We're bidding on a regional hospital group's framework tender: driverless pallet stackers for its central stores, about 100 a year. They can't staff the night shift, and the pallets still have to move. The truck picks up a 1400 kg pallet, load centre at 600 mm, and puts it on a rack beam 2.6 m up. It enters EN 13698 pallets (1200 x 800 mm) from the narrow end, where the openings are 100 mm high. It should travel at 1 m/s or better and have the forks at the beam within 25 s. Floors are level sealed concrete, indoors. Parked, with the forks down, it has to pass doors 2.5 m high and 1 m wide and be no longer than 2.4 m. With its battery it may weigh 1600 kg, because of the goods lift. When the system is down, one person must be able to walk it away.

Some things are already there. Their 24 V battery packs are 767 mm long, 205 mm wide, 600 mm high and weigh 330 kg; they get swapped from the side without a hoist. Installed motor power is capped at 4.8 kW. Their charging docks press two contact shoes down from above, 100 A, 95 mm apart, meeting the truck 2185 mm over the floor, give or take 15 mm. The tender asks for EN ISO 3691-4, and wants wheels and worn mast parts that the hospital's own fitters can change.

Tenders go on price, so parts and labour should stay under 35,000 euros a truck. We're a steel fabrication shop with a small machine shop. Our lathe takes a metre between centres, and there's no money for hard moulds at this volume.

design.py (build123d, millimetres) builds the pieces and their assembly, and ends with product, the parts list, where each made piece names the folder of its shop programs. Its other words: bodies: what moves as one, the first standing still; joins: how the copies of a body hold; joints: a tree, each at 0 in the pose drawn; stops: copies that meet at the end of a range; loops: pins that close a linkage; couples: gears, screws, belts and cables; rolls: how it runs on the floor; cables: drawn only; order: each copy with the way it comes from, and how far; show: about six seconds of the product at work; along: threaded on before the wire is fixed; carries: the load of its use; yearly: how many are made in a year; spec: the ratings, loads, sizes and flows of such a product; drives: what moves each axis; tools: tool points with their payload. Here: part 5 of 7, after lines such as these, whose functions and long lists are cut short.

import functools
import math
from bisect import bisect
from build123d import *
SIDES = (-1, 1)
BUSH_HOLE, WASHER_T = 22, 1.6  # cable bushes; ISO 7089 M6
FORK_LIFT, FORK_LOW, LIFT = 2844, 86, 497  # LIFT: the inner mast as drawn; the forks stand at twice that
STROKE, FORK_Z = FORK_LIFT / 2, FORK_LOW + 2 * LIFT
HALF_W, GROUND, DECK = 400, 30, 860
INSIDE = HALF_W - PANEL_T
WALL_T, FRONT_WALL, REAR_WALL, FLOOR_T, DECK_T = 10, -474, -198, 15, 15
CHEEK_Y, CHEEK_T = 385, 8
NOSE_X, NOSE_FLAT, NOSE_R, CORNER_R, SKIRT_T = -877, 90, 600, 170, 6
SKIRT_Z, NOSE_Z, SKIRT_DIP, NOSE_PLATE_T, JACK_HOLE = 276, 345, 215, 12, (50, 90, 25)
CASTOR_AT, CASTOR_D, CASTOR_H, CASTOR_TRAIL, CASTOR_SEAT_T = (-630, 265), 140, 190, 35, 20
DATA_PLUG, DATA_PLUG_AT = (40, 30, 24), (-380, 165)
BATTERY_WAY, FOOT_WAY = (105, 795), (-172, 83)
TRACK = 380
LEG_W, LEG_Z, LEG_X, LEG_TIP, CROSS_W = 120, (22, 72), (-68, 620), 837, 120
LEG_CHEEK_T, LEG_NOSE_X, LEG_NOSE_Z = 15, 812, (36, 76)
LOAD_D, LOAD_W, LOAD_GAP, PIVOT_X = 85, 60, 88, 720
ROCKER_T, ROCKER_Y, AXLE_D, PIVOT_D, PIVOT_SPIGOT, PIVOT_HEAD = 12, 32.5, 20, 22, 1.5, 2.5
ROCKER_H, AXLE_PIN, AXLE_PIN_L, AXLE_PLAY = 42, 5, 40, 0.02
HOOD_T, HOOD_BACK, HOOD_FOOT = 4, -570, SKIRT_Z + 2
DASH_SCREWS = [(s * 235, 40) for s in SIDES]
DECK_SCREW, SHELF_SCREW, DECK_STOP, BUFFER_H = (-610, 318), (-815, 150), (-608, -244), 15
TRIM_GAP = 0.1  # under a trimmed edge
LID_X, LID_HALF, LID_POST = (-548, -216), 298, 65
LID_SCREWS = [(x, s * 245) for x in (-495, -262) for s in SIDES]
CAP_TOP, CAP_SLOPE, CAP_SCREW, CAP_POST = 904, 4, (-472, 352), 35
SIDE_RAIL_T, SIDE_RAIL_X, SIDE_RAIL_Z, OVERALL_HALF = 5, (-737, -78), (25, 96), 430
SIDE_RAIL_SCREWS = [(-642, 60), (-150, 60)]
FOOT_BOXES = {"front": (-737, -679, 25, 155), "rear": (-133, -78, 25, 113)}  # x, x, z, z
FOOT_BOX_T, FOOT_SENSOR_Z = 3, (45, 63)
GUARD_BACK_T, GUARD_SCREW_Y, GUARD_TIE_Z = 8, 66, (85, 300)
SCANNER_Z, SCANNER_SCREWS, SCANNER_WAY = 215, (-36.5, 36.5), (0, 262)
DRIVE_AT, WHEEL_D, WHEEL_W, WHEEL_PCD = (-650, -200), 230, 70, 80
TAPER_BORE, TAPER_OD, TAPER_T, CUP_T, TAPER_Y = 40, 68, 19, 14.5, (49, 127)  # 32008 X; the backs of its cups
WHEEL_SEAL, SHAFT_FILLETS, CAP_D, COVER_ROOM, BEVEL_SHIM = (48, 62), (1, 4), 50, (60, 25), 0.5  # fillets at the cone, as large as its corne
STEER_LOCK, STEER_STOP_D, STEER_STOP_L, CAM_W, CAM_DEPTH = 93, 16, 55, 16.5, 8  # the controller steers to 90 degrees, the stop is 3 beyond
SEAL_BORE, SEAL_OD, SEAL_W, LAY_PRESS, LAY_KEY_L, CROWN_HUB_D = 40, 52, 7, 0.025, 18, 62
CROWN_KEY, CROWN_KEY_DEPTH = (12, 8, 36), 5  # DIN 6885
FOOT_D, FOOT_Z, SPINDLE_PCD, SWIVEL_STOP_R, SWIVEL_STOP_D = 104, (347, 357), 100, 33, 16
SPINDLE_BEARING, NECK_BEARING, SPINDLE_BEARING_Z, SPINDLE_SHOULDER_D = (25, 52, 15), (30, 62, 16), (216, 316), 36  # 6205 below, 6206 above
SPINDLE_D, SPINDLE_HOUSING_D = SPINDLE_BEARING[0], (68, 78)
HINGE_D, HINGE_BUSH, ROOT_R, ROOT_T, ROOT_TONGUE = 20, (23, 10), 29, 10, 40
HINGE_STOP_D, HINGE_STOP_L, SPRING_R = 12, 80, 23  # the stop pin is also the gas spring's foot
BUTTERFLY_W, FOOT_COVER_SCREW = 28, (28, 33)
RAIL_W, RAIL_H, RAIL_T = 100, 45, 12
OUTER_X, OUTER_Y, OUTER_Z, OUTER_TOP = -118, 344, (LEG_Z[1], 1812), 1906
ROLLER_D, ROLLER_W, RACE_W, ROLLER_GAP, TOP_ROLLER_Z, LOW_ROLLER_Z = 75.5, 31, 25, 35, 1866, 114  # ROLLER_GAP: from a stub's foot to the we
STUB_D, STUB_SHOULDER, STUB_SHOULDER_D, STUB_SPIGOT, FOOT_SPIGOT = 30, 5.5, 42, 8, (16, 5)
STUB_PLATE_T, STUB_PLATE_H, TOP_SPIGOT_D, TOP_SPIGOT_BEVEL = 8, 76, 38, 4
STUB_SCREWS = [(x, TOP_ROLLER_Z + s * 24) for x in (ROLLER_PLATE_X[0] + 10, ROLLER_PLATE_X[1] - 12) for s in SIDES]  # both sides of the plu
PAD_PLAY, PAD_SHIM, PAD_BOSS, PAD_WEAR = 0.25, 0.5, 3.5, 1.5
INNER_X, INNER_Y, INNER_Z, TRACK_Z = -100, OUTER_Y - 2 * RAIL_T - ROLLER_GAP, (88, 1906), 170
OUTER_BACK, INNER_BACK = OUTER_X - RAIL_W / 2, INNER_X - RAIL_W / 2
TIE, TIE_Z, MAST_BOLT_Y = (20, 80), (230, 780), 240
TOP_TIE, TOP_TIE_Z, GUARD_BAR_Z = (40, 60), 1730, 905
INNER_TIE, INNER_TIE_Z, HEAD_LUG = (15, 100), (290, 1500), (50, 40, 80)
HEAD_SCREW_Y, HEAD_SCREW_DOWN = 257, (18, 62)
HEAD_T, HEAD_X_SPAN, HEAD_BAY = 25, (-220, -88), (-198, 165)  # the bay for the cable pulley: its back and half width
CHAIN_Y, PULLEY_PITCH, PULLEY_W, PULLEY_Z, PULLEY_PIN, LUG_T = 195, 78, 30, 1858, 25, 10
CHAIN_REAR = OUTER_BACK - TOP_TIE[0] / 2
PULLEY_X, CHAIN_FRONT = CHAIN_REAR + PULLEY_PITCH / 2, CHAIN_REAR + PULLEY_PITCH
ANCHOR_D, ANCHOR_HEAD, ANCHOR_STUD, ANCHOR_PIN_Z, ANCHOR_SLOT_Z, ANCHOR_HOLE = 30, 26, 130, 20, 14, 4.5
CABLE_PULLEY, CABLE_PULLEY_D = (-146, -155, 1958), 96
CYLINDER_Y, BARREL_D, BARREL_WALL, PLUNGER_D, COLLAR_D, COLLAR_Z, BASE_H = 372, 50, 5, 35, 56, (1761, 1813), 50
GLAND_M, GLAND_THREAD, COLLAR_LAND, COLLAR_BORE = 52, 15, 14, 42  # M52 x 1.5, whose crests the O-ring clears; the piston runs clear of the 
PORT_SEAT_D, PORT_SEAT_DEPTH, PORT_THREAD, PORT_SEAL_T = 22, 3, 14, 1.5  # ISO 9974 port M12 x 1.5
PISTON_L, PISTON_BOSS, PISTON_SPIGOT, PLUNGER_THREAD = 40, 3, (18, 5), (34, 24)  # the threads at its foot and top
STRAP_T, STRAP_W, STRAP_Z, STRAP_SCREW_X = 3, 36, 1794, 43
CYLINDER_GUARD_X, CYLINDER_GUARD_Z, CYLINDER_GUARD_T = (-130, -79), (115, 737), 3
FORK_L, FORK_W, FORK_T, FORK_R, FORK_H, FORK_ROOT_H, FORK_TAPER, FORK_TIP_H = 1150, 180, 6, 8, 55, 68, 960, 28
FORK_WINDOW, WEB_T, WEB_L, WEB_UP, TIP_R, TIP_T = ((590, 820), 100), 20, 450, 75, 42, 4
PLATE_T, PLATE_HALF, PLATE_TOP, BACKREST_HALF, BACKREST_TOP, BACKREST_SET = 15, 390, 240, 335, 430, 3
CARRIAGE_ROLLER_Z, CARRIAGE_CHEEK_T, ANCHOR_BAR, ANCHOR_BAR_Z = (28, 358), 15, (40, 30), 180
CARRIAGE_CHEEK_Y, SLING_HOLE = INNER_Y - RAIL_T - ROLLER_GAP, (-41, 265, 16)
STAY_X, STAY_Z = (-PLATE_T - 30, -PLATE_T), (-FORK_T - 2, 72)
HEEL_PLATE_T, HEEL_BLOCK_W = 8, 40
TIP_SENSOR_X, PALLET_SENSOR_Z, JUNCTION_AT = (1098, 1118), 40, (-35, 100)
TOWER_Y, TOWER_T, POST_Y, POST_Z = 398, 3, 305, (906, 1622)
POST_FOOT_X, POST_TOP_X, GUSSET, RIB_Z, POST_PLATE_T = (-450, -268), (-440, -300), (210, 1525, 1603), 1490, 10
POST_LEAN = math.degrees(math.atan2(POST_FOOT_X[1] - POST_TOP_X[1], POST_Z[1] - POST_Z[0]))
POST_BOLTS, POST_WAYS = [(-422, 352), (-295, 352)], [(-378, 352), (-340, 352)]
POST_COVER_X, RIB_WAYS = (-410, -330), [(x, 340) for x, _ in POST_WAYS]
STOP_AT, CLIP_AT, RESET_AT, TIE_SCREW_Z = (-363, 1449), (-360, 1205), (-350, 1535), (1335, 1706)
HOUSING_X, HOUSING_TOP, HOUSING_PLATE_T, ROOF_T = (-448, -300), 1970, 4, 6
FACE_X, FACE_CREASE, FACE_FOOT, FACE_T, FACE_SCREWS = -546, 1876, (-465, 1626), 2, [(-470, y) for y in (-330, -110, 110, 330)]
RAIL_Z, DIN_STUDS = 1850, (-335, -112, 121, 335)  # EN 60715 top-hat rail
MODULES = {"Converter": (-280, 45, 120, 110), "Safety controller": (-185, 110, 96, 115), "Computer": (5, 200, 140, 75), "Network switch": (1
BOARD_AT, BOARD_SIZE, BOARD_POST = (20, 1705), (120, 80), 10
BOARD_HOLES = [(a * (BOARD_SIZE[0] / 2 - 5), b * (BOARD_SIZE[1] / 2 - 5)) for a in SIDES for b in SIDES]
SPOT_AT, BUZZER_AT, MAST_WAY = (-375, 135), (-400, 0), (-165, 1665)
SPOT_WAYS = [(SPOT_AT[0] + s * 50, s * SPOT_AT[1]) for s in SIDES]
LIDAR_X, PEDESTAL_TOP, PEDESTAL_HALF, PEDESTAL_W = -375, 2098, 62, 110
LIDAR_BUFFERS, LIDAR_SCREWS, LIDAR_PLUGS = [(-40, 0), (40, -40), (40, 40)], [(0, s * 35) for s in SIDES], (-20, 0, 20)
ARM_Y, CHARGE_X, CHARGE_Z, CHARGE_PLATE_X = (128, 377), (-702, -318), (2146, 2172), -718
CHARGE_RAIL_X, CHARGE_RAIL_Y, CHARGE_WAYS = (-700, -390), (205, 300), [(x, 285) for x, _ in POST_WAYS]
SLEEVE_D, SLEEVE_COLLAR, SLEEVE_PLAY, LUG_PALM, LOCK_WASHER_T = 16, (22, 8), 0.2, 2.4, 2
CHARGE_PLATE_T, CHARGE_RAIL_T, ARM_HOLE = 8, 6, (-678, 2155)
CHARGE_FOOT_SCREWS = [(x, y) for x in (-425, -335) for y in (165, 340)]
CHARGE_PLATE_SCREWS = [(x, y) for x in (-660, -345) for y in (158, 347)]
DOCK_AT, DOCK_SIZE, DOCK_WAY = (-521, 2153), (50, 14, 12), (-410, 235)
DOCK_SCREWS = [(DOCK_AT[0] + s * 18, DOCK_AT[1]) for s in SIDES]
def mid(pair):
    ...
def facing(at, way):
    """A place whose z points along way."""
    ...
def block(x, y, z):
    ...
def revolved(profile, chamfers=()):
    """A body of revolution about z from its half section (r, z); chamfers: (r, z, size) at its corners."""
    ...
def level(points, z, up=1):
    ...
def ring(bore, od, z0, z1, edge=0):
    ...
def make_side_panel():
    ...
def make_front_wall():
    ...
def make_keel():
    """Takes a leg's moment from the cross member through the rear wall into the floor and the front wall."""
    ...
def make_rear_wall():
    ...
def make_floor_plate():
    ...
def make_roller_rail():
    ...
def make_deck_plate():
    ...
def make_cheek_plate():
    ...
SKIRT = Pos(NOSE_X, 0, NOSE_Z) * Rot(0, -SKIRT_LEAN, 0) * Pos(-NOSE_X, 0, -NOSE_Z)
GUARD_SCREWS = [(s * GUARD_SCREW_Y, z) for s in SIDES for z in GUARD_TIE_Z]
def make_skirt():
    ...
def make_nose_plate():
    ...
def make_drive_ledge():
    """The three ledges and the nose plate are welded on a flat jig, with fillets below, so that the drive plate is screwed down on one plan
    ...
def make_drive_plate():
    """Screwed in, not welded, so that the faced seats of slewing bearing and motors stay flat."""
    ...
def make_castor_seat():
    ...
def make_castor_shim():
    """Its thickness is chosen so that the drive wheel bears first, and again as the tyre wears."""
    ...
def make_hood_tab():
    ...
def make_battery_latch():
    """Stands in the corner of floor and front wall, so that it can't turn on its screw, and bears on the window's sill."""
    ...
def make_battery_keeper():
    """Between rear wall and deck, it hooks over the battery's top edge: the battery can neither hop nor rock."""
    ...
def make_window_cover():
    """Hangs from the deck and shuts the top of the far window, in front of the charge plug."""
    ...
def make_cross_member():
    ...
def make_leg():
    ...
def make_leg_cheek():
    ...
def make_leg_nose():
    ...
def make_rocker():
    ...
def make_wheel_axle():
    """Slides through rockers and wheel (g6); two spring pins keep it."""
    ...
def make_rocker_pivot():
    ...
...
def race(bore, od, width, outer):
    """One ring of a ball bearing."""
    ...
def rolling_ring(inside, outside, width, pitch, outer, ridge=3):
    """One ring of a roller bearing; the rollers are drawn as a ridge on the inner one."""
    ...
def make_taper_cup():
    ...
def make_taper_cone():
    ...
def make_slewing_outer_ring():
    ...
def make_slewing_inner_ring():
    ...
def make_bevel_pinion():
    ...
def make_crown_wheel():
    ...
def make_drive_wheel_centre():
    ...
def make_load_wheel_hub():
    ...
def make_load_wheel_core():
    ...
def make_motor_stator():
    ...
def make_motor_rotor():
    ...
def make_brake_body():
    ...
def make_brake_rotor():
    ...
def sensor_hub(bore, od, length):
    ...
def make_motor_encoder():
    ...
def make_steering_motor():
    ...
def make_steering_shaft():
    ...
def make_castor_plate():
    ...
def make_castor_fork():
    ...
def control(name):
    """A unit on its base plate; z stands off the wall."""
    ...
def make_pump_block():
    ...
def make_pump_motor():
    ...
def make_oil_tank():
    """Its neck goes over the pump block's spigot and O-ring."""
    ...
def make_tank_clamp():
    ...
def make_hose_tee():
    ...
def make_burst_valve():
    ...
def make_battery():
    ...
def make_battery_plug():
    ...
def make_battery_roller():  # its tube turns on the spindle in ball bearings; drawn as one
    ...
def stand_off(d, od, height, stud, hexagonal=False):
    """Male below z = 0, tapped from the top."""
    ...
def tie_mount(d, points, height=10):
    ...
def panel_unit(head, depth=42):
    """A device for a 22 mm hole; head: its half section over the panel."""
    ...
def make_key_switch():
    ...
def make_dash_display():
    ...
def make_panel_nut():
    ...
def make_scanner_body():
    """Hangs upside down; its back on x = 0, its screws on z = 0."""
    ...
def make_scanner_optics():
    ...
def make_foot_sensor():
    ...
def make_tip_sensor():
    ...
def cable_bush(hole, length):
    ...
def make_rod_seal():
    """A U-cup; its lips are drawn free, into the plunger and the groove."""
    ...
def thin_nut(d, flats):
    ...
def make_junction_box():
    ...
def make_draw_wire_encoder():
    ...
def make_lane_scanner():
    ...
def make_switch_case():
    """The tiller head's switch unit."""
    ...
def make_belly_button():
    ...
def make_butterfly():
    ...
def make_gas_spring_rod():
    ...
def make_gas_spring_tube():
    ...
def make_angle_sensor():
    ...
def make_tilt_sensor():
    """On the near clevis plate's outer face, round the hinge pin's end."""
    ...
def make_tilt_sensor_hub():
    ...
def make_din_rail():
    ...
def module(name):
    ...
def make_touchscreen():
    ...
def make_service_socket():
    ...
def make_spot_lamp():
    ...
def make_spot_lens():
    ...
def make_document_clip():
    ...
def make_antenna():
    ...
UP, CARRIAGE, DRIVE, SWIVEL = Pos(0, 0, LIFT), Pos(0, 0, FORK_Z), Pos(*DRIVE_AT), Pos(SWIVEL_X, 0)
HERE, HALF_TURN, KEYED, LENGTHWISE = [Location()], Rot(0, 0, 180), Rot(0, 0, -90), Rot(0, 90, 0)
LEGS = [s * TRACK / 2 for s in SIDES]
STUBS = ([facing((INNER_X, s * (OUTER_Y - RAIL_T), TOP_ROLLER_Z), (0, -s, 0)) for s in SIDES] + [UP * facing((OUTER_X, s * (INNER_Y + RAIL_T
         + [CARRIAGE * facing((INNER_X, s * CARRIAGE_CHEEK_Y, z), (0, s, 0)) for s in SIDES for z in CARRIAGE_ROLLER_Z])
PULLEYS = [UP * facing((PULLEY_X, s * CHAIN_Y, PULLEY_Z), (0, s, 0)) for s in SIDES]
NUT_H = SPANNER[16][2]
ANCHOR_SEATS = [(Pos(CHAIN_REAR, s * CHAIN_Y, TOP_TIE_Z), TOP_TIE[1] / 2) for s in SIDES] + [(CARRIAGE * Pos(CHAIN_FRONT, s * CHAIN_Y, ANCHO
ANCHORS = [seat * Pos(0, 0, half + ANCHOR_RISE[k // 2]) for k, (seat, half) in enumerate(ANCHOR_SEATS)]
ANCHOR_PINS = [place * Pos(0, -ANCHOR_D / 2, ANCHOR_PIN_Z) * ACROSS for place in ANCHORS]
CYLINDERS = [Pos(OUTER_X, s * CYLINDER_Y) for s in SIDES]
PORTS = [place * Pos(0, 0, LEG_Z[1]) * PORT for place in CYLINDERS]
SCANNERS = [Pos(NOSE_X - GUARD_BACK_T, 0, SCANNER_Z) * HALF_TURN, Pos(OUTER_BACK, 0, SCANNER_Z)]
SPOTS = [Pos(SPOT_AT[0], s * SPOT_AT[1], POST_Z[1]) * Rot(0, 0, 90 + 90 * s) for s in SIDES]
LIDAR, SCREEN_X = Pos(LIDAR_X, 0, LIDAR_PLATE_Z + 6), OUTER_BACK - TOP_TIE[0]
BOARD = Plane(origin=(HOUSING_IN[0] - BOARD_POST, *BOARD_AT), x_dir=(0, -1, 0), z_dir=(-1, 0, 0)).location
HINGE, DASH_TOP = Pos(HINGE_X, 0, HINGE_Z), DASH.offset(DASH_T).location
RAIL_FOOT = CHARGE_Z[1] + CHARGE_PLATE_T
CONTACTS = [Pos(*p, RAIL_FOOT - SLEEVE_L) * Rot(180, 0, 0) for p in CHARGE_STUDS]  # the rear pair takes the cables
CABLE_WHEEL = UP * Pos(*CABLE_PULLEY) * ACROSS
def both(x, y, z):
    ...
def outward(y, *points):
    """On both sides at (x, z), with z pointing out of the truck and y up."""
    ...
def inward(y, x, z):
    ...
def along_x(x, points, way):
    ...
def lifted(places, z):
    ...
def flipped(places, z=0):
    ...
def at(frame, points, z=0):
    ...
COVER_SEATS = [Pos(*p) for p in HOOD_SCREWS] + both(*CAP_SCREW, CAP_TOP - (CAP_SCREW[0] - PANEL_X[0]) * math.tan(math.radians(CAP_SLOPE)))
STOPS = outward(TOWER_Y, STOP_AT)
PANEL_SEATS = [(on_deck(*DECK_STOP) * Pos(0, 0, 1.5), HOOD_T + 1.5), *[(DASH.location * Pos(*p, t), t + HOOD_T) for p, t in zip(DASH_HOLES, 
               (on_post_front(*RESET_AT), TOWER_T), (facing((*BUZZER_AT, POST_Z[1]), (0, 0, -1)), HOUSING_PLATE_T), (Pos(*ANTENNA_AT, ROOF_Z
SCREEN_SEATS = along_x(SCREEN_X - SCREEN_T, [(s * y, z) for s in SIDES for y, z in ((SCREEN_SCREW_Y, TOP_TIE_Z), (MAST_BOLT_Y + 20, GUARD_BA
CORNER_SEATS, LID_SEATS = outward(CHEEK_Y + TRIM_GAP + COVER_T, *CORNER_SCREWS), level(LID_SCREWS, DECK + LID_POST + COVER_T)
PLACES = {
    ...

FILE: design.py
    "Near foot cover": [SWIVEL], "Far foot cover": [SWIVEL], "Foot cover screw": at(SWIVEL, [(FOOT_COVER_SCREW[0], s * FOOT_COVER_SCREW[1]) for s in SIDES], FOOT_SCREW_Z),
    # outer mast and cylinders
    "Outer rail": [Pos(OUTER_X, s * OUTER_Y, OUTER_Z[0]) * Rot(0, 0, 90 + 90 * s) for s in SIDES], "Roller plate": both(0, OUTER_Y - RAIL_T / 2, 0), "Mast tie": [Pos(OUTER_BACK - TIE[0] / 2, 0, z) for z in TIE_Z],
    "Top tie": [Pos(CHAIN_REAR, 0, TOP_TIE_Z)], "Guard bar": [Pos(CHAIN_REAR, 0, GUARD_BAR_Z)], "Mast bolt": along_x(REAR_WALL, [(s * MAST_BOLT_Y, z) for s in SIDES for z in TIE_Z], -1),
    "Cylinder guard": [Pos(CYLINDER_GUARD_X[1], s * OUTER_Y, mid(CYLINDER_GUARD_Z)) * Rot(90 - 90 * s, 0, 0) for s in SIDES],
    "Stub plate": [Plane(origin=(0, s * OUTER_Y, TOP_ROLLER_Z), x_dir=(1, 0, 0), z_dir=(0, s, 0)).location for s in SIDES], "Stub plate screw": outward(OUTER_Y + STUB_PLATE_T, *STUB_SCREWS),
    "Top stub": STUBS[:2], "Foot stub": STUBS[2:4], "Roller stub": STUBS[4:], "Roller race": lifted(STUBS, STUB_SHOULDER), "Mast roller": lifted(STUBS, STUB_SHOULDER + (RACE_W - ROLLER_W) / 2),
    "Pad shim": lifted(STUBS, RACE_END), "Thrust pad": STUBS, "Pad screw": lifted(STUBS, PAD_FACE - PAD_WEAR),
    "Cylinder base": lifted(CYLINDERS, LEG_Z[1]), "Cylinder barrel": lifted(CYLINDERS, BARREL_Z[0]), "Cylinder collar": lifted(CYLINDERS, COLLAR_Z[0]), "Gland": lifted(CYLINDERS, GLAND_Z[0]),
    "Rod seal": lifted(CYLINDERS, SEAL_Z - 6), "Wiper": lifted(CYLINDERS, WIPER_Z), "Gland O-ring": lifted(CYLINDERS, GLAND_Z[0] + 3.85),
    "Plunger": lifted(CYLINDERS, PLUNGER_Z[0] + LIFT), "Guide piston": lifted(CYLINDERS, PISTON_Z + LIFT), "Piston screw": flipped(CYLINDERS, PISTON_Z + LIFT + 13 - PISTON_L),
    "Bleed plug": along_x(OUTER_X - COLLAR_D / 2 - 1, [(s * CYLINDER_Y, COLLAR_Z[0] + COLLAR_LAND / 2) for s in SIDES], -1),
    "Port seal": PORTS, "Burst valve": lifted(PORTS, PORT_SEAL_T),
    "Cylinder strap": [Pos(OUTER_X, s * OUTER_Y, STRAP_Z) * Rot(0, 0, 90 - 90 * s) for s in SIDES], "Strap screw": outward(OUTER_Y + STRAP_T, *[(OUTER_X + x, z) for x, z in STRAP_SCREWS]),
    "Mast guard": [Pos(SCREEN_X, 0)], "Mast guard screw": lifted(SCREEN_SEATS, WASHER_T),
    "Draw-wire encoder": HERE, "Draw-wire screw": along_x(SCREEN_X - 50, DRAW_WIRE_SCREWS, -1),
    # inner mast
    **{f"{name} inner rail": [UP * Pos(INNER_X, s * INNER_Y, INNER_Z[0]) * Rot(0, 0, 90 + 90 * s)] for name, s in zip(("Near", "Far"), SIDES)},
    "Mast track": [UP * Pos(INNER_X, s * INNER_Y, TRACK_Z) * Rot(0, 0, 90 - 90 * s) for s in SIDES],
    "Inner tie": [UP * Pos(INNER_BACK - INNER_TIE[0] / 2, 0, z) for z in INNER_TIE_Z], "Head lug": both(INNER_BACK - HEAD_LUG[0] / 2, HEAD_SCREW_Y, INNER_Z[1] + LIFT),
    "Mast head": lifted([UP], INNER_Z[1]), "Head rib": [UP * Pos(HEAD_X_SPAN[0], 0, INNER_Z[1])], "Plunger screw": lifted(CYLINDERS, INNER_Z[1] + HEAD_T + LIFT),
    "Head screw": along_x(HEAD_X_SPAN[0], [(s * HEAD_SCREW_Y, INNER_Z[1] + LIFT - down) for s in SIDES for down in HEAD_SCREW_DOWN], -1),
    "Pulley lug": [UP * Pos(PULLEY_X, s * CHAIN_Y + k * (PULLEY_SPAN - LUG_T) / 2, PULLEY_Z) for s in SIDES for k in SIDES], "Chain pulley": PULLEYS, "Pulley bush": PULLEYS, "Pulley pin": lifted(PULLEYS, -PULLEY_SPAN / 2),
    "Chain anchor": ANCHORS, "Anchor pin": ANCHOR_PINS, "Anchor circlip": lifted(ANCHOR_PINS, ANCHOR_D + 0.22), "Setting nut": [seat * Pos(0, 0, half) for seat, half in ANCHOR_SEATS],
    "Anchor nut": [seat * Pos(0, 0, -half) * Rot(180, 0, 0) for seat, half in ANCHOR_SEATS], "Lock nut": [seat * Pos(0, 0, -half - NUT_H) * Rot(180, 0, 0) for seat, half in ANCHOR_SEATS],
    "Cable pulley lug": [UP * Pos(*CABLE_PULLEY) * Pos(0, -11.6 - LUG_T / 2)], "Cable pulley": [CABLE_WHEEL], "Cable pulley axle": lifted([CABLE_WHEEL], -11.6), "Cable pulley screw": lifted([CABLE_WHEEL], 11.4),
    "Lane bracket": [UP], "Lane bracket screw": at(UP, LANE_SCREWS, INNER_Z[1] + HEAD_T + 3), "Lane scanner": [UP * LANE.location], "Lane scanner screw": flipped(at(UP * LANE.location, LANE_HOLES, -3)),
    # carriage
    "Carriage plate": [CARRIAGE], "Backrest": [CARRIAGE * Pos(-BACKREST_SET, 0)], "Plate edge": both(-PLATE_T - 12.5, PLATE_HALF - 10, FORK_Z + (PLATE_TOP - FORK_ROOT_H) / 2 - 5),
    "Carriage cheek": both(0, CARRIAGE_CHEEK_Y - CARRIAGE_CHEEK_T / 2, FORK_Z), "Anchor bar": [CARRIAGE * Pos(CHAIN_FRONT, 0, ANCHOR_BAR_Z)], "Carriage stay": both(mid(STAY_X), TRACK / 2, FORK_Z + mid(STAY_Z)),
    "Heel plate": [CARRIAGE * Pos(0, y + s * (HEEL_Y + HEEL_PLATE_T / 2)) for y in LEGS for s in SIDES],
    "Heel block": [CARRIAGE * Pos(mid(STAY_X), y + s * (HEEL_Y + HEEL_PLATE_T + HEEL_BLOCK_W / 2), (WEB_UP - FORK_ROOT_H) / 2) for y in LEGS for s in SIDES],
    **dict.fromkeys(("Fork", "Fork tip", "Tip sensor"), both(0, TRACK / 2, FORK_Z)), "Fork web": [CARRIAGE * Pos(0, y + s * WEB_Y) for y in LEGS for s in SIDES], "Tip sensor screw": level([(x, y) for y in LEGS for x in TIP_SENSOR_X], FORK_Z),
    "Pallet sensor": along_x(0, [(0, FORK_Z + PALLET_SENSOR_Z)], 1), "Pallet sensor nut": along_x(-PLATE_T, [(0, FORK_Z + PALLET_SENSOR_Z)], -1),
    "Junction box": [CARRIAGE * Plane(origin=(-PLATE_T, *JUNCTION_AT), x_dir=(0, -1, 0), z_dir=(-1, 0, 0)).location], "Junction screw": [CARRIAGE * p for p in along_x(-PLATE_T - 6, JUNCTION_SCREWS, -1)],
    # covers and guards
    "Hood": HERE, "Dashboard": [DASH.location], "Dashboard rim": [DASH_TOP], "Dashboard screw": at(DASH_TOP, DASH_SCREWS), "Dashboard nut": flipped(at(DASH.location, DASH_SCREWS, -HOOD_T)),
    "Tall buffer": [Pos(x, y, HOOD_TAB_Z) for x, y, _ in HOOD_SCREWS[:2]], "Buffer": [Pos(x, y, NOSE_Z) for x, y, _ in HOOD_SCREWS[2:]] + at(Pos(LIDAR_X, 0), LIDAR_BUFFERS, PEDESTAL_TOP),
    "Hood washer": COVER_SEATS, "Hood screw": lifted(COVER_SEATS, 4), "Cap post": both(*CAP_SCREW, DECK), "Stop gasket": lifted([place for place, _ in PANEL_SEATS[:3]], -1.5),
    "Near corner cover": [Pos(0, -CHEEK_Y - TRIM_GAP) * Rot(90, 0, 0)], "Far corner cover": [Pos(0, CHEEK_Y + TRIM_GAP) * ACROSS], "Corner screw": lifted(CORNER_SEATS, WASHER_T),
    "Battery lid": [Pos(0, 0, DECK + 1)], "Lid post": level(LID_SCREWS, DECK), "Lid screw": lifted(LID_SEATS, WASHER_T), "Cover washer": SCREEN_SEATS + CORNER_SEATS + LID_SEATS,
    "Near side cap": [Pos(0, 0, DECK)], "Far side cap": [Pos(0, 0, DECK)],
    "Cable bush": [SKIRT * place for place in along_x(NOSE_X, [SCANNER_WAY], -1)] + along_x(HOUSING_X[1], [(s * MAST_WAY[0], MAST_WAY[1]) for s in SIDES], 1) + level([LIDAR_WAY], ROOF_Z),
    "Small cable bush": inward(INSIDE, *FOOT_WAY) + outward(HALF_W + SIDE_RAIL_T, FOOT_WAY) + inward(HALF_W, mid(FOOT_BOXES["front"]), mid(FOOT_SENSOR_Z)) + level(SPOT_WAYS, POST_Z[1] + HOUSING_PLATE_T)
    + level([DOCK_WAY], ROOF_Z),
    "Side rail": both(0, HALF_W + SIDE_RAIL_T / 2, 0), "Rail spacer": outward(CHEEK_Y, SIDE_RAIL_SCREWS[0]), "Long rail screw": outward(HALF_W + SIDE_RAIL_T, SIDE_RAIL_SCREWS[0]), "Rail screw": outward(HALF_W + SIDE_RAIL_T, SIDE_RAIL_SCREWS[1]),
    **{f"{end.title()} foot box": outward(HALF_W + SIDE_RAIL_T, (mid(box), mid(box[2:]))) for end, box in FOOT_BOXES.items()},
    "Foot sensor": outward(OVERALL_HALF - FOOT_BOX_T, *[(mid(box), mid(FOOT_SENSOR_Z)) for box in FOOT_BOXES.values()]), "Foot sensor screw": outward(OVERALL_HALF, *[(mid(box), z) for box in FOOT_BOXES.values() for z in FOOT_SENSOR_Z]),
    "Scanner guard": HERE, "Guard bumper": HERE, "Guard roof": HERE, "Scanner mount": [Pos(NOSE_X, 0, SCANNER_Z)], "Guard tie": [SKIRT * Pos(NOSE_X, 0, z) for z in GUARD_TIE_Z],
    "Guard screw": [SKIRT * place for place in along_x(NOSE_X + SKIRT_T, GUARD_SCREWS, 1)], "Scanner body": SCANNERS, "Scanner optics": [place * Pos(56, 0, -68) for place in SCANNERS],
    "Front scanner screw": along_x(NOSE_X, [(y, SCANNER_Z) for y in SCANNER_SCREWS], 1), "Rear scanner screw": along_x(OUTER_BACK - TIE[0], [(y, SCANNER_Z) for y in SCANNER_SCREWS], -1),
    "Deck stop": [PANEL_SEATS[0][0]], "Key switch": [PANEL_SEATS[1][0]], "Diagnostic socket": [PANEL_SEATS[2][0]], "Dash display": [PANEL_SEATS[3][0]], "Tower stop": lifted(STOPS, 14), "Stop collar": STOPS,
    "Reset button": [PANEL_SEATS[6][0]], "Buzzer": [PANEL_SEATS[7][0]], "Antenna": [PANEL_SEATS[8][0]], "Panel nut": [place * Pos(0, 0, -t) for place, t in PANEL_SEATS],
    # tower
    "Near post": HERE, "Far post": HERE, "Post gusset": [Pos(POST_TOP_X[1] - TOWER_T / 2, s * POST_Y, POST_Z[1] - 0.2) * Rot(0, -POST_LEAN, 0) * Rot(0, 0, 90 - 90 * s) * Pos(-TOWER_T / 2) for s in SIDES],
    "Post foot": [Pos(0, s * POST_MID, POST_Z[0] + POST_PLATE_T / 2) * Rot(90 - 90 * s, 0, 0) for s in SIDES], "Post rib": [Pos(0, s * POST_MID, RIB_Z) * Rot(90 - 90 * s, 0, 0) for s in SIDES],
    "Post spacer": level([(x, s * y) for s in SIDES for x, y in POST_BOLTS], DECK), "Post bolt": level([(x, s * y) for s in SIDES for x, y in POST_BOLTS], POST_Z[0] + POST_PLATE_T),
    "Near post cover": HERE, "Far post cover": HERE, "Post cover screw": [facing((x, s * (POST_Y - FACE_T), z), (0, -s, 0)) for s in SIDES for x in POST_COVER_X for z in (POST_Z[0] + POST_PLATE_T / 2, RIB_Z)],
    "Document clip": outward(TOWER_Y, CLIP_AT), "Clip screw": outward(TOWER_Y + 2, *CLIP_SCREWS),
    "Post cable mount": outward(TOWER_Y - TOWER_T, (STOP_AT[0], TIE_SCREW_Z[0])), "Housing cable mount": outward(TOWER_Y - TOWER_T, (mid([x for x, _ in TIE_SCREWS[1]]), TIE_SCREW_Z[1])), "Cable mount screw": outward(TOWER_Y, *TIE_SCREWS[0], *TIE_SCREWS[1]),
    "Housing shell": HERE, "Housing floor": [Pos(0, 0, POST_Z[1])], "Housing roof": [Pos(0, 0, ROOF_Z)], "Housing face": HERE, "Face cheek": both(0, TOWER_Y - FACE_T / 2, 0), "Face screw": level(FACE_SCREWS, HOUSING_TOP),
    "Touchscreen": [FACE.location], "Touchscreen glass": [FACE.location], "Service socket": at(FACE.location, [(0, SOCKET_DOWN)]), "Touchscreen screw": flipped(at(FACE.location, TOUCH_SCREWS + SOCKET_SCREWS, -FACE_T)),
    "DIN rail": [Pos(HOUSING_IN[0], 0, RAIL_Z)], **{name: along_x(x, [(y, RAIL_Z) for y in DIN_STUDS], -1) for name, x in (("DIN rail stud", HOUSING_X[1]), ("DIN rail nut", HOUSING_IN[0] - 1))},
    **{name: [Pos(HOUSING_IN[0], size[0], RAIL_Z)] for name, size in MODULES.items()},
    "Signal board": [BOARD], "Board post": at(BOARD, BOARD_HOLES, -BOARD_POST), "Board screw": at(BOARD, BOARD_HOLES, 1.6),
    "Spot lamp": SPOTS, "Red lens": SPOTS[:1], "Blue lens": SPOTS[1:], "Spot screw": lifted(SPOTS, HOUSING_PLATE_T),
    "Lidar pedestal": [Pos(LIDAR_X, 0, ROOF_Z)], "Roof screw": level(PEDESTAL_SCREWS, ROOF_Z + TOWER_T) + level(CHARGE_FOOT_SCREWS, ROOF_Z + HOUSING_PLATE_T), "Lidar plate": lifted([LIDAR], -6), "Lidar plate screw": at(LIDAR, LIDAR_BUFFERS),
    "Buffer nut": flipped(at(Pos(LIDAR_X, 0), LIDAR_BUFFERS, PEDESTAL_TOP - TOWER_T)), "Charging plate nut": level(CHARGE_PLATE_SCREWS, CHARGE_Z[1] - TOWER_T, -1),
    **dict.fromkeys(("Lidar base", "Lidar collar", "Lidar window", "Lidar cap"), [LIDAR]), "Lidar screw": flipped(at(LIDAR, LIDAR_SCREWS, -6)),
    "Arm foot": [Pos(0, 0, ROOF_Z)], "Charging arm": HERE, "Charging plate": [Pos(0, 0, CHARGE_Z[1])], "Charging plate screw": level(CHARGE_PLATE_SCREWS, RAIL_FOOT),
    "Dock sensor": outward(ARM_Y[1], DOCK_AT)[1:], "Dock sensor screw": outward(ARM_Y[1] + DOCK_SIZE[2], *DOCK_SCREWS)[2:],
    "Charging rail": [Pos(0, y, RAIL_FOOT) for y in CHARGE_RAIL_Y], "Charging stud": level(CHARGE_STUDS, RAIL_FOOT + CHARGE_RAIL_T), "Contact sleeve": flipped(CONTACTS), "Cable lug": CONTACTS[2:],
    **{name: lifted(CONTACTS[:2], t) + lifted(CONTACTS[2:], LUG_PALM + t) for name, t in (("Contact washer", 0), ("Charging nut", LOCK_WASHER_T))}, "Cable gland": level(CHARGE_WAYS, ROOF_Z + HOUSING_PLATE_T),
}

SCREWS = {  # all go in with medium thread locker, but for those of covers and those in plastics
    "Hub screw": "ISO4026 M4x5", "Pack tie": "ISO4762 M8x25", "Pivot screw": "ISO10642 M10x30", "Castor bolt": "ISO4017 M10x25", "Roller bolt": "ISO4017 M8x20", "Latch screw": "ISO7380 M8x16", "Hose mount screw": "ISO7380 M6x20", "Cover screw": "ISO4762 M6x16",
    "Cap screw": "ISO10642 M10x25", "Wheel bolt": "ISO4017 M12x25", "Retainer screw": "ISO7380 M6x12", "Case screw": "ISO4762 M10x70", "Outer ring screw": "ISO4762 M8x35", "Inner ring screw": "ISO4762 M8x30",
    "Motor screw": "ISO4762 M8x25", "Brake screw": "ISO4762 M6x70", "Encoder screw": "ISO4762 M4x10", "Pump screw": "ISO10642 M10x25", "Tee screw": "ISO4762 M8x20", "Controller screw": "ISO4762 M6x16",
    "Housing screw": "ISO4762 M6x20", "Angle sensor screw": "ISO4762 M3x28", "Tilt sensor screw": "ISO4762 M3x10", "Grip screw": "ISO4762 M6x30", "Neck screw": "ISO7380 M5x16", "Switch screw": "ISO7380 M4x20", "Foot cover screw": "ISO4762 M5x20", "Mast bolt": "ISO4017 M16x30",
    "Pad screw": "ISO10642 M6x16", "Piston screw": "ISO4762 M12x60", "Strap screw": "ISO7380 M6x12", "Mast guard screw": "ISO7380 M6x16", "Draw-wire screw": "ISO4762 M6x60", "Stub plate screw": "ISO10642 M8x20", "Head screw": "ISO4762 M10x80", "Plunger screw": "ISO10642 M12x45",
    "Cable pulley screw": "ISO7380 M8x35", "Lane bracket screw": "ISO7380 M6x16", "Lane scanner screw": "ISO7380 M5x10", "Tip sensor screw": "ISO10642 M4x12", "Junction screw": "ISO4762 M5x16",
    "Dashboard screw": "ISO7380 M5x16", "Hood screw": "ISO7380 M6x16", "Corner screw": "ISO7380 M6x12", "Lid screw": "ISO7380 M6x12", "Long rail screw": "ISO7380 M6x30", "Rail screw": "ISO7380 M6x12",
    "Foot sensor screw": "ISO7380 M4x10", "Guard screw": "ISO4017 M8x16", "Front scanner screw": "ISO10642 M5x16", "Rear scanner screw": "ISO4762 M5x28", "Post bolt": "ISO4762 M12x70", "Post cover screw": "ISO7380 M5x10",
    "Clip screw": "ISO7380 M3x5", "Cable mount screw": "ISO7380 M4x12", "Face screw": "ISO7380 M5x8", "Touchscreen screw": "ISO7380 M4x8", "Board screw": "ISO4762 M3x6",
    "Drive plate screw": "ISO4762 M10x40", "Window cover screw": "ISO4017 M6x12", "Dock sensor screw": "ISO7380 M3x16", "Spot screw": "ISO4017 M8x16", "Roof screw": "ISO7380 M6x10", "Lidar plate screw": "ISO10642 M6x16", "Lidar screw": "ISO7380 M5x12", "Charging plate screw": "ISO10642 M5x16", "Charging stud": "ISO10642 M8x40",
}


def placed(name, piece):
    return [place * piece for place in PLACES[name]]


if __name__ == "__main__":
    assembly = Compound(children=[
        *placed("Floor plate", make_floor_plate()),  # Floor plate
        *placed("Front wall", make_front_wall()),  # Front wall
        *placed("Rear wall", make_rear_wall()),  # Rear wall
        *placed("Roller rail", make_roller_rail()),  # Roller rail
        *placed("Keel", make_keel()),  # Keel
        *placed("Side panel", make_side_panel()),  # Side panel
        *placed("Deck plate", make_deck_plate()),  # Deck plate
        *placed("Battery keeper", make_battery_keeper()),  # Battery keeper
        *placed("Cheek plate", make_cheek_plate()),  # Cheek plate
        *placed("Skirt", make_skirt()),  # Skirt
        *placed("Nose plate", make_nose_plate()),  # Nose plate
        *placed("Drive plate", make_drive_plate()),  # Drive plate
        *placed("Drive ledge", make_drive_ledge()),  # Drive ledge
        *placed("Drive plate screw", screw(SCREWS["Drive plate screw"])),  # Drive plate screw
        *placed("Castor seat", make_castor_seat()),  # Castor seat
        *placed("Castor shim", make_castor_shim()),  # Castor shim
        *placed("Hood tab", make_hood_tab()),  # Hood tab
        *placed("Cross member", make_cross_member()),  # Cross member
        *placed("Leg", make_leg()),  # Leg
        *placed("Leg cheek", make_leg_cheek()),  # Leg cheek
        *placed("Leg nose", make_leg_nose()),  # Leg nose
        *placed("Rocker", make_rocker()),  # Rocker
        *placed("Rocker pivot", make_rocker_pivot()),  # Rocker pivot
        *placed("Pivot screw", screw(SCREWS["Pivot screw"])),  # Pivot screw

        *placed("Pivot bush", wrapped_bush(PIVOT_D, PIVOT_D + 3, LEG_CHEEK_T)),  # Pivot bush
        *placed("Wheel axle", make_wheel_axle()),  # Wheel axle
        *placed("Axle pin", spring_pin(AXLE_PIN, 1, AXLE_PIN_L)),  # Axle pin
        *placed("Load wheel hub", make_load_wheel_hub()),  # Load wheel hub
        *placed("Load wheel core", make_load_wheel_core()),  # Load wheel core
        *placed("Load tyre", ring(60, LOAD_D, -LOAD_W / 2, LOAD_W / 2, 2)),  # Load tyre
        *placed("Castor plate", make_castor_plate()),  # Castor plate
        *placed("Castor fork", make_castor_fork()),  # Castor fork
        *placed("Castor wheel", ring(20.1, CASTOR_D, -25, 25, 3)),  # Castor wheel
        *placed("Castor bolt", screw(SCREWS["Castor bolt"])),  # Castor bolt
        *placed("Battery roller", make_battery_roller()),  # Battery roller
        *placed("Roller bolt", screw(SCREWS["Roller bolt"])),  # Roller bolt
        *placed("Battery", make_battery()),  # Battery
        *placed("Battery button", revolved([(0, 0), (12.5, 0), (11.5, 2), (8, 2), (8, 3), (0, 3)])),  # Battery button
        *placed("Battery plug", make_battery_plug()),  # Battery plug
        *placed("Charge plug", block((-35, 35), (-20, 20), (0, 30))),  # Charge plug
        *placed("Data plug", block(*[(-v / 2, v / 2) for v in DATA_PLUG[:2]], (0, DATA_PLUG[2]))),  # Data plug
        *placed("Window cover", make_window_cover()),  # Window cover
        *placed("Window cover screw", screw(SCREWS["Window cover screw"])),  # Window cover screw
        *placed("Battery latch", make_battery_latch()),  # Battery latch
        *placed("Latch screw", screw(SCREWS["Latch screw"])),  # Latch screw
        *placed("Hose mount", tie_mount(6, [(0, 0)], 13)),  # Hose mount
        *placed("Hose mount screw", screw(SCREWS["Hose mount screw"])),  # Hose mount screw
        *placed("Gear case", make_gear_case()),  # Gear case
        *placed("Case cover", make_case_cover()),  # Case cover
        *placed("Cover screw", screw(SCREWS["Cover screw"])),  # Cover screw
        *placed("Wheel shaft", make_wheel_shaft()),  # Wheel shaft
        *placed("Wheel seal", ring(*WHEEL_SEAL, 0, SEAL_W)),  # Wheel seal
        *placed("Shaft seal", ring(SEAL_BORE, SEAL_OD, 0, SEAL_W)),  # Shaft seal
        *placed("Cover shim", make_cover_shim()),  # Cover shim
        *placed("Plug ring", ring(10.2, 14, 0, 1)),  # Plug ring
        *placed("Oil plug", make_oil_plug()),  # Oil plug
        *placed("Breather", make_breather()),  # Breather
        *placed("Taper cup", make_taper_cup()),  # Taper cup
        *placed("Taper cone", make_taper_cone()),  # Taper cone
        *placed("Crown wheel", make_crown_wheel()),  # Crown wheel
        *placed("Crown key", parallel_key(*CROWN_KEY)),  # Crown key
        *placed("Crown shim", ring(TAPER_BORE + 0.1, 50, 0, BEVEL_SHIM)),  # Crown shim
        *placed("Shaft cap", make_shaft_cap()),  # Shaft cap
        *placed("Cap screw", screw(SCREWS["Cap screw"])),  # Cap screw
        *placed("Drive wheel centre", make_drive_wheel_centre()),  # Drive wheel centre
        *placed("Drive tyre", ring(190, WHEEL_D, -WHEEL_W / 2, WHEEL_W / 2, 4)),  # Drive tyre
        *placed("Wheel bolt", screw(SCREWS["Wheel bolt"])),  # Wheel bolt
        *placed("Bevel pinion", make_bevel_pinion()),  # Bevel pinion
        *placed("Pinion shim", ring(20.1, 28, 0, BEVEL_SHIM)),  # Pinion shim
        *placed("Pinion inner ring", rolling_ring(20, 47, 14, 33, False)),  # Pinion inner ring
        *placed("Pinion outer ring", rolling_ring(20, 47, 14, 33, True)),  # Pinion outer ring
        *placed("Lay inner ring", race(20, 47, 14, False)),  # Lay inner ring
        *placed("Lay outer ring", race(20, 47, 14, True)),  # Lay outer ring
        *placed("Bearing spacer", make_bearing_spacer()),  # Bearing spacer
        *placed("Outer spacer", make_outer_spacer()),  # Outer spacer
        *placed("Gear spacer", make_gear_spacer()),  # Gear spacer
        *placed("Lay gear", make_lay_gear()),  # Lay gear
        *placed("Lay key", parallel_key(6, 6, LAY_KEY_L)),  # Lay key
        *placed("Short key", parallel_key(6, 6, 14)),  # Short key
        *placed("Gear circlip", circlip(19, 26, 1.2)),  # Gear circlip
        *placed("Bearing retainer", make_bearing_retainer()),  # Bearing retainer
        *placed("Retainer screw", screw(SCREWS["Retainer screw"])),  # Retainer screw
        *placed("Steering gear", make_steering_gear()),  # Steering gear
        *placed("Case dowel", dowel(8, 28)),  # Case dowel
        *placed("Case screw", screw(SCREWS["Case screw"])),  # Case screw
        *placed("Slewing outer ring", make_slewing_outer_ring()),  # Slewing outer ring
        *placed("Slewing inner ring", make_slewing_inner_ring()),  # Slewing inner ring
        *placed("Slewing shim", make_slewing_shim()),  # Slewing shim
        *placed("Centring ring", make_centring_ring()),  # Centring ring
        *placed("Outer ring screw", screw(SCREWS["Outer ring screw"])),  # Outer ring screw
        *placed("Inner ring screw", screw(SCREWS["Inner ring screw"])),  # Inner ring screw
        *placed("Motor stator", make_motor_stator()),  # Motor stator
        *placed("Motor rotor", make_motor_rotor()),  # Motor rotor
        *placed("Motor pinion", make_motor_pinion()),  # Motor pinion
        *placed("Pinion key", parallel_key(5, 5, 20)),  # Pinion key
        *placed("Pinion circlip", circlip(15.2, 21, 1)),  # Pinion circlip
        *placed("Motor screw", screw(SCREWS["Motor screw"])),  # Motor screw
        *placed("Brake body", make_brake_body()),  # Brake body
        *placed("Brake rotor", make_brake_rotor()),  # Brake rotor
        *placed("Brake screw", screw(SCREWS["Brake screw"])),  # Brake screw
        *placed("Motor encoder", make_motor_encoder()),  # Motor encoder
        *placed("Encoder hub", sensor_hub(20, 30, 38)),  # Encoder hub
        *placed("Encoder screw", screw(SCREWS["Encoder screw"])),  # Encoder screw
        *placed("Steering motor", make_steering_motor()),  # Steering motor
        *placed("Steering shaft", make_steering_shaft()),  # Steering shaft
        *placed("Steering pinion", make_steering_pinion()),  # Steering pinion
        *placed("Steering key", parallel_key(6, 6, 20)),  # Steering key
        *placed("Zero switch", revolved([(0, 0), (6, 0), (6, 59), (5, 59), (5, 72), (0, 72)])),  # Zero switch
        *placed("Zero switch nut", thin_nut(12, 17)),  # Zero switch nut
        *placed("Steering stop", dowel(STEER_STOP_D, STEER_STOP_L)),  # Steering stop
        *placed("Pump block", make_pump_block()),  # Pump block
        *placed("Pump motor", make_pump_motor()),  # Pump motor
        *placed("Oil tank", make_oil_tank()),  # Oil tank
        *placed("Tank clamp", make_tank_clamp()),  # Tank clamp
        *placed("Pack tie", screw(SCREWS["Pack tie"])),  # Pack tie
        *placed("Pump screw", screw(SCREWS["Pump screw"])),  # Pump screw
        *placed("Hose tee", make_hose_tee()),  # Hose tee
        *placed("Tee screw", screw(SCREWS["Tee screw"])),  # Tee screw
        *placed("Drive controller", control("Drive controller")),  # Drive controller
        *placed("Steering controller", control("Steering controller")),  # Steering controller
        *placed("Main contactor", control("Main contactor")),  # Main contactor
        *placed("Fuse holder", control("Fuse holder")),  # Fuse holder
        *placed("Sensor distributor", control("Sensor distributor")),  # Sensor distributor
        *placed("Controller screw", screw(SCREWS["Controller screw"])),  # Controller screw
        *placed("Spindle housing", make_spindle_housing()),  # Spindle housing
        *placed("Spindle", make_spindle()),  # Spindle
        *placed("Spindle inner ring", race(*SPINDLE_BEARING, False)),  # Spindle inner ring
        *placed("Spindle outer ring", race(*SPINDLE_BEARING, True)),  # Spindle outer ring
        *placed("Neck inner ring", race(*NECK_BEARING, False)),  # Neck inner ring
        *placed("Neck outer ring", race(*NECK_BEARING, True)),  # Neck outer ring
        *placed("Large circlip", circlip(23.9, 31, 1.2)),  # Large circlip
        *placed("Housing screw", screw(SCREWS["Housing screw"])),  # Housing screw
        *placed("Swivel stop", dowel(SWIVEL_STOP_D, 22)),  # Swivel stop
        *placed("Angle sensor", make_angle_sensor()),  # Angle sensor
        *placed("Angle sensor hub", sensor_hub(SPINDLE_D, 32, 26)),  # Angle sensor hub
        *placed("Hub screw", screw(SCREWS["Hub screw"])),  # Hub screw
        *placed("Angle sensor screw", screw(SCREWS["Angle sensor screw"])),  # Angle sensor screw
        *placed("Clevis plate", make_clevis_plate()),  # Clevis plate
        *placed("Hinge bush", wrapped_bush(HINGE_D, *HINGE_BUSH)),  # Hinge bush
        *placed("Tilt sensor", make_tilt_sensor()),  # Tilt sensor
        *placed("Tilt sensor hub", make_tilt_sensor_hub()),  # Tilt sensor hub
        *placed("Tilt sensor screw", screw(SCREWS["Tilt sensor screw"])),  # Tilt sensor screw
        *placed("Hinge pin", make_hinge_pin()),  # Hinge pin
        *placed("Arm root", make_arm_root()),  # Arm root
        *placed("Tiller arm", make_tiller_arm()),  # Tiller arm
        *placed("Hinge stop", dowel(HINGE_STOP_D, HINGE_STOP_L)),  # Hinge stop
        *placed("Eye spacer", make_eye_spacer()),  # Eye spacer
        *placed("Spring pin", dowel(8, 60)),  # Spring pin
        *placed("Gas spring rod", make_gas_spring_rod()),  # Gas spring rod
        *placed("Gas spring tube", make_gas_spring_tube()),  # Gas spring tube
        *placed("Tiller head", make_tiller_head()),  # Tiller head
        *placed("Tiller grip", make_tiller_grip()),  # Tiller grip
        *placed("Grip bar", make_grip_bar()),  # Grip bar
        *placed("Grip screw", screw(SCREWS["Grip screw"])),  # Grip screw
        *placed("Neck screw", screw(SCREWS["Neck screw"])),  # Neck screw
        *placed("Rivet nut", make_rivet_nut()),  # Rivet nut
        *placed("Switch case", make_switch_case()),  # Switch case
        *placed("Belly button", make_belly_button()),  # Belly button
        *placed("Butterfly", make_butterfly()),  # Butterfly
        *placed("Switch screw", screw(SCREWS["Switch screw"])),  # Switch screw
        *placed("Near foot cover", make_near_foot_cover()),  # Near foot cover
        *placed("Far foot cover", make_far_foot_cover()),  # Far foot cover
        *placed("Foot cover screw", screw(SCREWS["Foot cover screw"])),  # Foot cover screw
        *placed("Outer rail", make_outer_rail()),  # Outer rail
        *placed("Roller plate", make_roller_plate()),  # Roller plate
        *placed("Mast tie", make_mast_tie()),  # Mast tie
        *placed("Top tie", make_top_tie()),  # Top tie
        *placed("Guard bar", make_guard_bar()),  # Guard bar
        *placed("Mast bolt", screw(SCREWS["Mast bolt"])),  # Mast bolt
        *placed("Cylinder guard", make_cylinder_guard()),  # Cylinder guard
        *placed("Stub plate", make_stub_plate()),  # Stub plate
        *placed("Stub plate screw", screw(SCREWS["Stub plate screw"])),  # Stub plate screw
        *placed("Top stub", make_top_stub()),  # Top stub
        *placed("Roller stub", make_roller_stub()),  # Roller stub
        *placed("Foot stub", make_foot_stub()),  # Foot stub
        *placed("Roller race", rolling_ring(STUB_D, ROLLER_D, RACE_W, 50, False)),  # Roller race
        *placed("Mast roller", rolling_ring(STUB_D, ROLLER_D, ROLLER_W, 50, True)),  # Mast roller
        *placed("Pad shim", ring(STUB_D, STUB_SHOULDER_D, 0, PAD_SHIM)),  # Pad shim
        *placed("Thrust pad", make_thrust_pad()),  # Thrust pad
        *placed("Pad screw", screw(SCREWS["Pad screw"])),  # Pad screw
        *placed("Cylinder base", make_cylinder_base()),  # Cylinder base
        *placed("Cylinder barrel", make_cylinder_barrel()),  # Cylinder barrel
        *placed("Cylinder collar", make_cylinder_collar()),  # Cylinder collar
        *placed("Gland", make_gland()),  # Gland
        *placed("Rod seal", make_rod_seal()),  # Rod seal
        *placed("Wiper", ring(PLUNGER_D, 43, 0, 5)),  # Wiper
        *placed("Gland O-ring", Torus(23.2, 1)),  # Gland O-ring
        *placed("Plunger", make_plunger()),  # Plunger
        *placed("Guide piston", make_guide_piston()),  # Guide piston
        *placed("Piston screw", screw(SCREWS["Piston screw"])),  # Piston screw
        *placed("Bleed plug", make_bleed_plug()),  # Bleed plug
        *placed("Port seal", ring(12.7, 18, 0, PORT_SEAL_T)),  # Port seal
        *placed("Burst valve", make_burst_valve()),  # Burst valve
        *placed("Cylinder strap", make_cylinder_strap()),  # Cylinder strap
        *placed("Strap screw", screw(SCREWS["Strap screw"])),  # Strap screw
        *placed("Mast guard", make_mast_guard()),  # Mast guard
        *placed("Mast guard screw", screw(SCREWS["Mast guard screw"])),  # Mast guard screw
        *placed("Draw-wire encoder", make_draw_wire_encoder()),  # Draw-wire encoder
        *placed("Draw-wire screw", screw(SCREWS["Draw-wire screw"])),  # Draw-wire screw
        *placed("Near inner rail", make_near_inner_rail()),  # Near inner rail
        *placed("Far inner rail", make_far_inner_rail()),  # Far inner rail
        *placed("Mast track", make_mast_track()),  # Mast track
        *placed("Inner tie", make_inner_tie()),  # Inner tie
        *placed("Head lug", make_head_lug()),  # Head lug
        *placed("Mast head", make_mast_head()),  # Mast head
        *placed("Head rib", make_head_rib()),  # Head rib
        *placed("Plunger screw", screw(SCREWS["Plunger screw"])),  # Plunger screw
        *placed("Head screw", screw(SCREWS["Head screw"])),  # Head screw
        *placed("Pulley lug", make_pulley_lug()),  # Pulley lug
        *placed("Chain pulley", make_chain_pulley()),  # Chain pulley
        *placed("Pulley bush", ring(PULLEY_PIN + 0.03, PULLEY_PIN + 3, -PULLEY_W / 2, PULLEY_W / 2)),  # Pulley bush
        *placed("Pulley pin", make_pulley_pin()),  # Pulley pin
        *placed("Chain anchor", make_chain_anchor()),  # Chain anchor
        *placed("Anchor pin", make_anchor_pin()),  # Anchor pin
        *placed("Anchor circlip", e_clip(3.2, 7, 0.6)),  # Anchor circlip
        *placed("Setting nut", nut(16)),  # Setting nut
        *placed("Anchor nut", nut(16)),  # Anchor nut
        *placed("Lock nut", nut(16)),  # Lock nut
        *placed("Cable pulley lug", make_cable_pulley_lug()),  # Cable pulley lug
        *placed("Cable pulley", make_cable_pulley()),  # Cable pulley
        *placed("Cable pulley axle", make_cable_pulley_axle()),  # Cable pulley axle
        *placed("Cable pulley screw", screw(SCREWS["Cable pulley screw"])),  # Cable pulley screw
        *placed("Lane bracket", make_lane_bracket()),  # Lane bracket
        *placed("Lane bracket screw", screw(SCREWS["Lane bracket screw"])),  # Lane bracket screw
        *placed("Lane scanner", make_lane_scanner()),  # Lane scanner
        *placed("Lane scanner screw", screw(SCREWS["Lane scanner screw"])),  # Lane scanner screw
        *placed("Carriage plate", make_carriage_plate()),  # Carriage plate
        *placed("Backrest", make_backrest()),  # Backrest
        *placed("Plate edge", make_plate_edge()),  # Plate edge
        *placed("Carriage cheek", make_carriage_cheek()),  # Carriage cheek
        *placed("Anchor bar", make_anchor_bar()),  # Anchor bar
        *placed("Carriage stay", make_carriage_stay()),  # Carriage stay
        *placed("Heel block", make_heel_block()),  # Heel block
        *placed("Fork", make_fork()),  # Fork
        *placed("Fork tip", make_fork_tip()),  # Fork tip
        *placed("Tip sensor", make_tip_sensor()),  # Tip sensor
        *placed("Fork web", make_fork_web()),  # Fork web
        *placed("Heel plate", make_heel_plate()),  # Heel plate
        *placed("Tip sensor screw", screw(SCREWS["Tip sensor screw"])),  # Tip sensor screw
        *placed("Pallet sensor", revolved([(0, -55), (9, -55), (9, 0), (12, 0), (12, 2), (0, 2)])),  # Pallet sensor
        *placed("Pallet sensor nut", thin_nut(18, 24)),  # Pallet sensor nut
        *placed("Junction box", make_junction_box()),  # Junction box
        *placed("Junction screw", screw(SCREWS["Junction screw"])),  # Junction screw
        *placed("Hood", make_hood()),  # Hood
        *placed("Dashboard", make_dashboard()),  # Dashboard
        *placed("Dashboard rim", make_dashboard_rim()),  # Dashboard rim
        *placed("Dashboard screw", screw(SCREWS["Dashboard screw"])),  # Dashboard screw
        *placed("Dashboard nut", nut(5)),  # Dashboard nut
        *placed("Tall buffer", stand_off(6, 20, 2 * BUFFER_H, 8)),  # Tall buffer
        *placed("Buffer", stand_off(6, 16, BUFFER_H, 8)),  # Buffer
        *placed("Hood washer", ring(6, 14, 0, 4)),  # Hood washer
        *placed("Hood screw", screw(SCREWS["Hood screw"])),  # Hood screw
        *placed("Cap post", stand_off(6, 10, CAP_POST, 10, True)),  # Cap post
        *placed("Stop gasket", ring(22, 38, 0, 1.5)),  # Stop gasket
        *placed("Near corner cover", make_near_corner_cover()),  # Near corner cover
        *placed("Far corner cover", make_far_corner_cover()),  # Far corner cover
        *placed("Corner screw", screw(SCREWS["Corner screw"])),  # Corner screw
        *placed("Battery lid", make_battery_lid()),  # Battery lid
        *placed("Lid post", stand_off(6, 10, LID_POST, 10, True)),  # Lid post
        *placed("Lid screw", screw(SCREWS["Lid screw"])),  # Lid screw
        *placed("Cover washer", ring(6.4, 12, 0, WASHER_T)),  # Cover washer
        *placed("Near side cap", make_near_side_cap()),  # Near side cap
        *placed("Far side cap", make_far_side_cap()),  # Far side cap
        *placed("Cable bush", cable_bush(BUSH_HOLE, 11)),  # Cable bush
        *placed("Small cable bush", cable_bush(12, 5)),  # Small cable bush
        *placed("Side rail", make_side_rail()),  # Side rail
        *placed("Rail spacer", make_rail_spacer()),  # Rail spacer
        *placed("Long rail screw", screw(SCREWS["Long rail screw"])),  # Long rail screw
        *placed("Rail screw", screw(SCREWS["Rail screw"])),  # Rail screw
        *placed("Front foot box", make_front_foot_box()),  # Front foot box
        *placed("Rear foot box", make_rear_foot_box()),  # Rear foot box
        *placed("Foot sensor", make_foot_sensor()),  # Foot sensor
        *placed("Foot sensor screw", screw(SCREWS["Foot sensor screw"])),  # Foot sensor screw
        *placed("Scanner guard", make_scanner_guard()),  # Scanner guard
        *placed("Guard bumper", make_guard_bumper()),  # Guard bumper
        *placed("Guard roof", make_guard_roof()),  # Guard roof
        *placed("Scanner mount", make_scanner_mount()),  # Scanner mount
        *placed("Guard tie", make_guard_tie()),  # Guard tie
        *placed("Guard screw", screw(SCREWS["Guard screw"])),  # Guard screw
        *placed("Scanner body", make_scanner_body()),  # Scanner body
        *placed("Scanner optics", make_scanner_optics()),  # Scanner optics
        *placed("Front scanner screw", screw(SCREWS["Front scanner screw"])),  # Front scanner screw
        *placed("Rear scanner screw", screw(SCREWS["Rear scanner screw"])),  # Rear scanner screw
        *placed("Deck stop", panel_unit([(19, 0), (19, 16), (21.5, 24), (20, 31), (0, 33)])),  # Deck stop
        *placed("Key switch", make_key_switch()),  # Key switch
        *placed("Diagnostic socket", panel_unit([(19, 0), (19, 14), (14, 20), (0, 21)])),  # Diagnostic socket
        *placed("Dash display", make_dash_display()),  # Dash display
        *placed("Tower stop", revolved([(0, -56), (10.5, -56), (10.5, -30), (11, -30), (11, 0), (14, 0), (14, 6), (16.5, 8), (16.5, 22), (13, 27), (0, 28)])),  # Tower stop
        *placed("Stop collar", revolved([(11.1, 0), (31, 0), (31, 3), (19, 9), (17, 14), (11.1, 14)])),  # Stop collar
        *placed("Reset button", panel_unit([(14.5, 0), (14, 9), (11, 9), (10, 11), (0, 11)], 36)),  # Reset button
        *placed("Buzzer", panel_unit([(15, 0), (15, 12), (0, 12)])),  # Buzzer
        *placed("Antenna", make_antenna()),  # Antenna
        *placed("Panel nut", make_panel_nut()),  # Panel nut
        *placed("Near post", make_near_post()),  # Near post
        *placed("Far post", make_far_post()),  # Far post
        *placed("Post gusset", make_post_gusset()),  # Post gusset
        *placed("Post foot", make_post_foot()),  # Post foot
        *placed("Post rib", make_post_rib()),  # Post rib
        *placed("Post spacer", make_post_spacer()),  # Post spacer
        *placed("Post bolt", screw(SCREWS["Post bolt"])),  # Post bolt
        *placed("Near post cover", make_near_post_cover()),  # Near post cover
        *placed("Far post cover", make_far_post_cover()),  # Far post cover
        *placed("Post cover screw", screw(SCREWS["Post cover screw"])),  # Post cover screw
        *placed("Document clip", make_document_clip()),  # Document clip
        *placed("Clip screw", screw(SCREWS["Clip screw"])),  # Clip screw
        *placed("Post cable mount", tie_mount(4, [(x - STOP_AT[0], 0) for x, _ in TIE_SCREWS[0]])),  # Post cable mount
        *placed("Housing cable mount", tie_mount(4, [(s * 13, 0) for s in SIDES])),  # Housing cable mount
        *placed("Cable mount screw", screw(SCREWS["Cable mount screw"])),  # Cable mount screw
        *placed("Housing shell", make_housing_shell()),  # Housing shell
        *placed("Housing floor", make_housing_floor()),  # Housing floor
        *placed("Housing roof", make_housing_roof()),  # Housing roof
        *placed("Housing face", make_housing_face()),  # Housing face
        *placed("Face cheek", make_face_cheek()),  # Face cheek
        *placed("Face screw", screw(SCREWS["Face screw"])),  # Face screw
        *placed("Touchscreen", make_touchscreen()),  # Touchscreen
        *placed("Touchscreen glass", block((-108, 108), (-66, 66), (7, 8.5))),  # Touchscreen glass
        *placed("Service socket", make_service_socket()),  # Service socket
        *placed("Touchscreen screw", screw(SCREWS["Touchscreen screw"])),  # Touchscreen screw
        *placed("DIN rail", make_din_rail()),  # DIN rail
        *placed("DIN rail stud", revolved([(0, 0), (2.5, 0), (2.5, 9.4), (1.9, 10), (0, 10)])),  # DIN rail stud
        *placed("DIN rail nut", nut(5)),  # DIN rail nut
        *placed("Converter", module("Converter")),  # Converter
        *placed("Safety controller", module("Safety controller")),  # Safety controller
        *placed("Computer", module("Computer")),  # Computer
        *placed("Network switch", module("Network switch")),  # Network switch
        *placed("Wireless client", module("Wireless client")),  # Wireless client
        *placed("Signal board", make_signal_board()),  # Signal board
        *placed("Board post", stand_off(3, 5.5, BOARD_POST, 4, True)),  # Board post
        *placed("Board screw", screw(SCREWS["Board screw"])),  # Board screw
        *placed("Spot lamp", make_spot_lamp()),  # Spot lamp
        *placed("Red lens", make_spot_lens()),  # Red lens
        *placed("Blue lens", make_spot_lens()),  # Blue lens
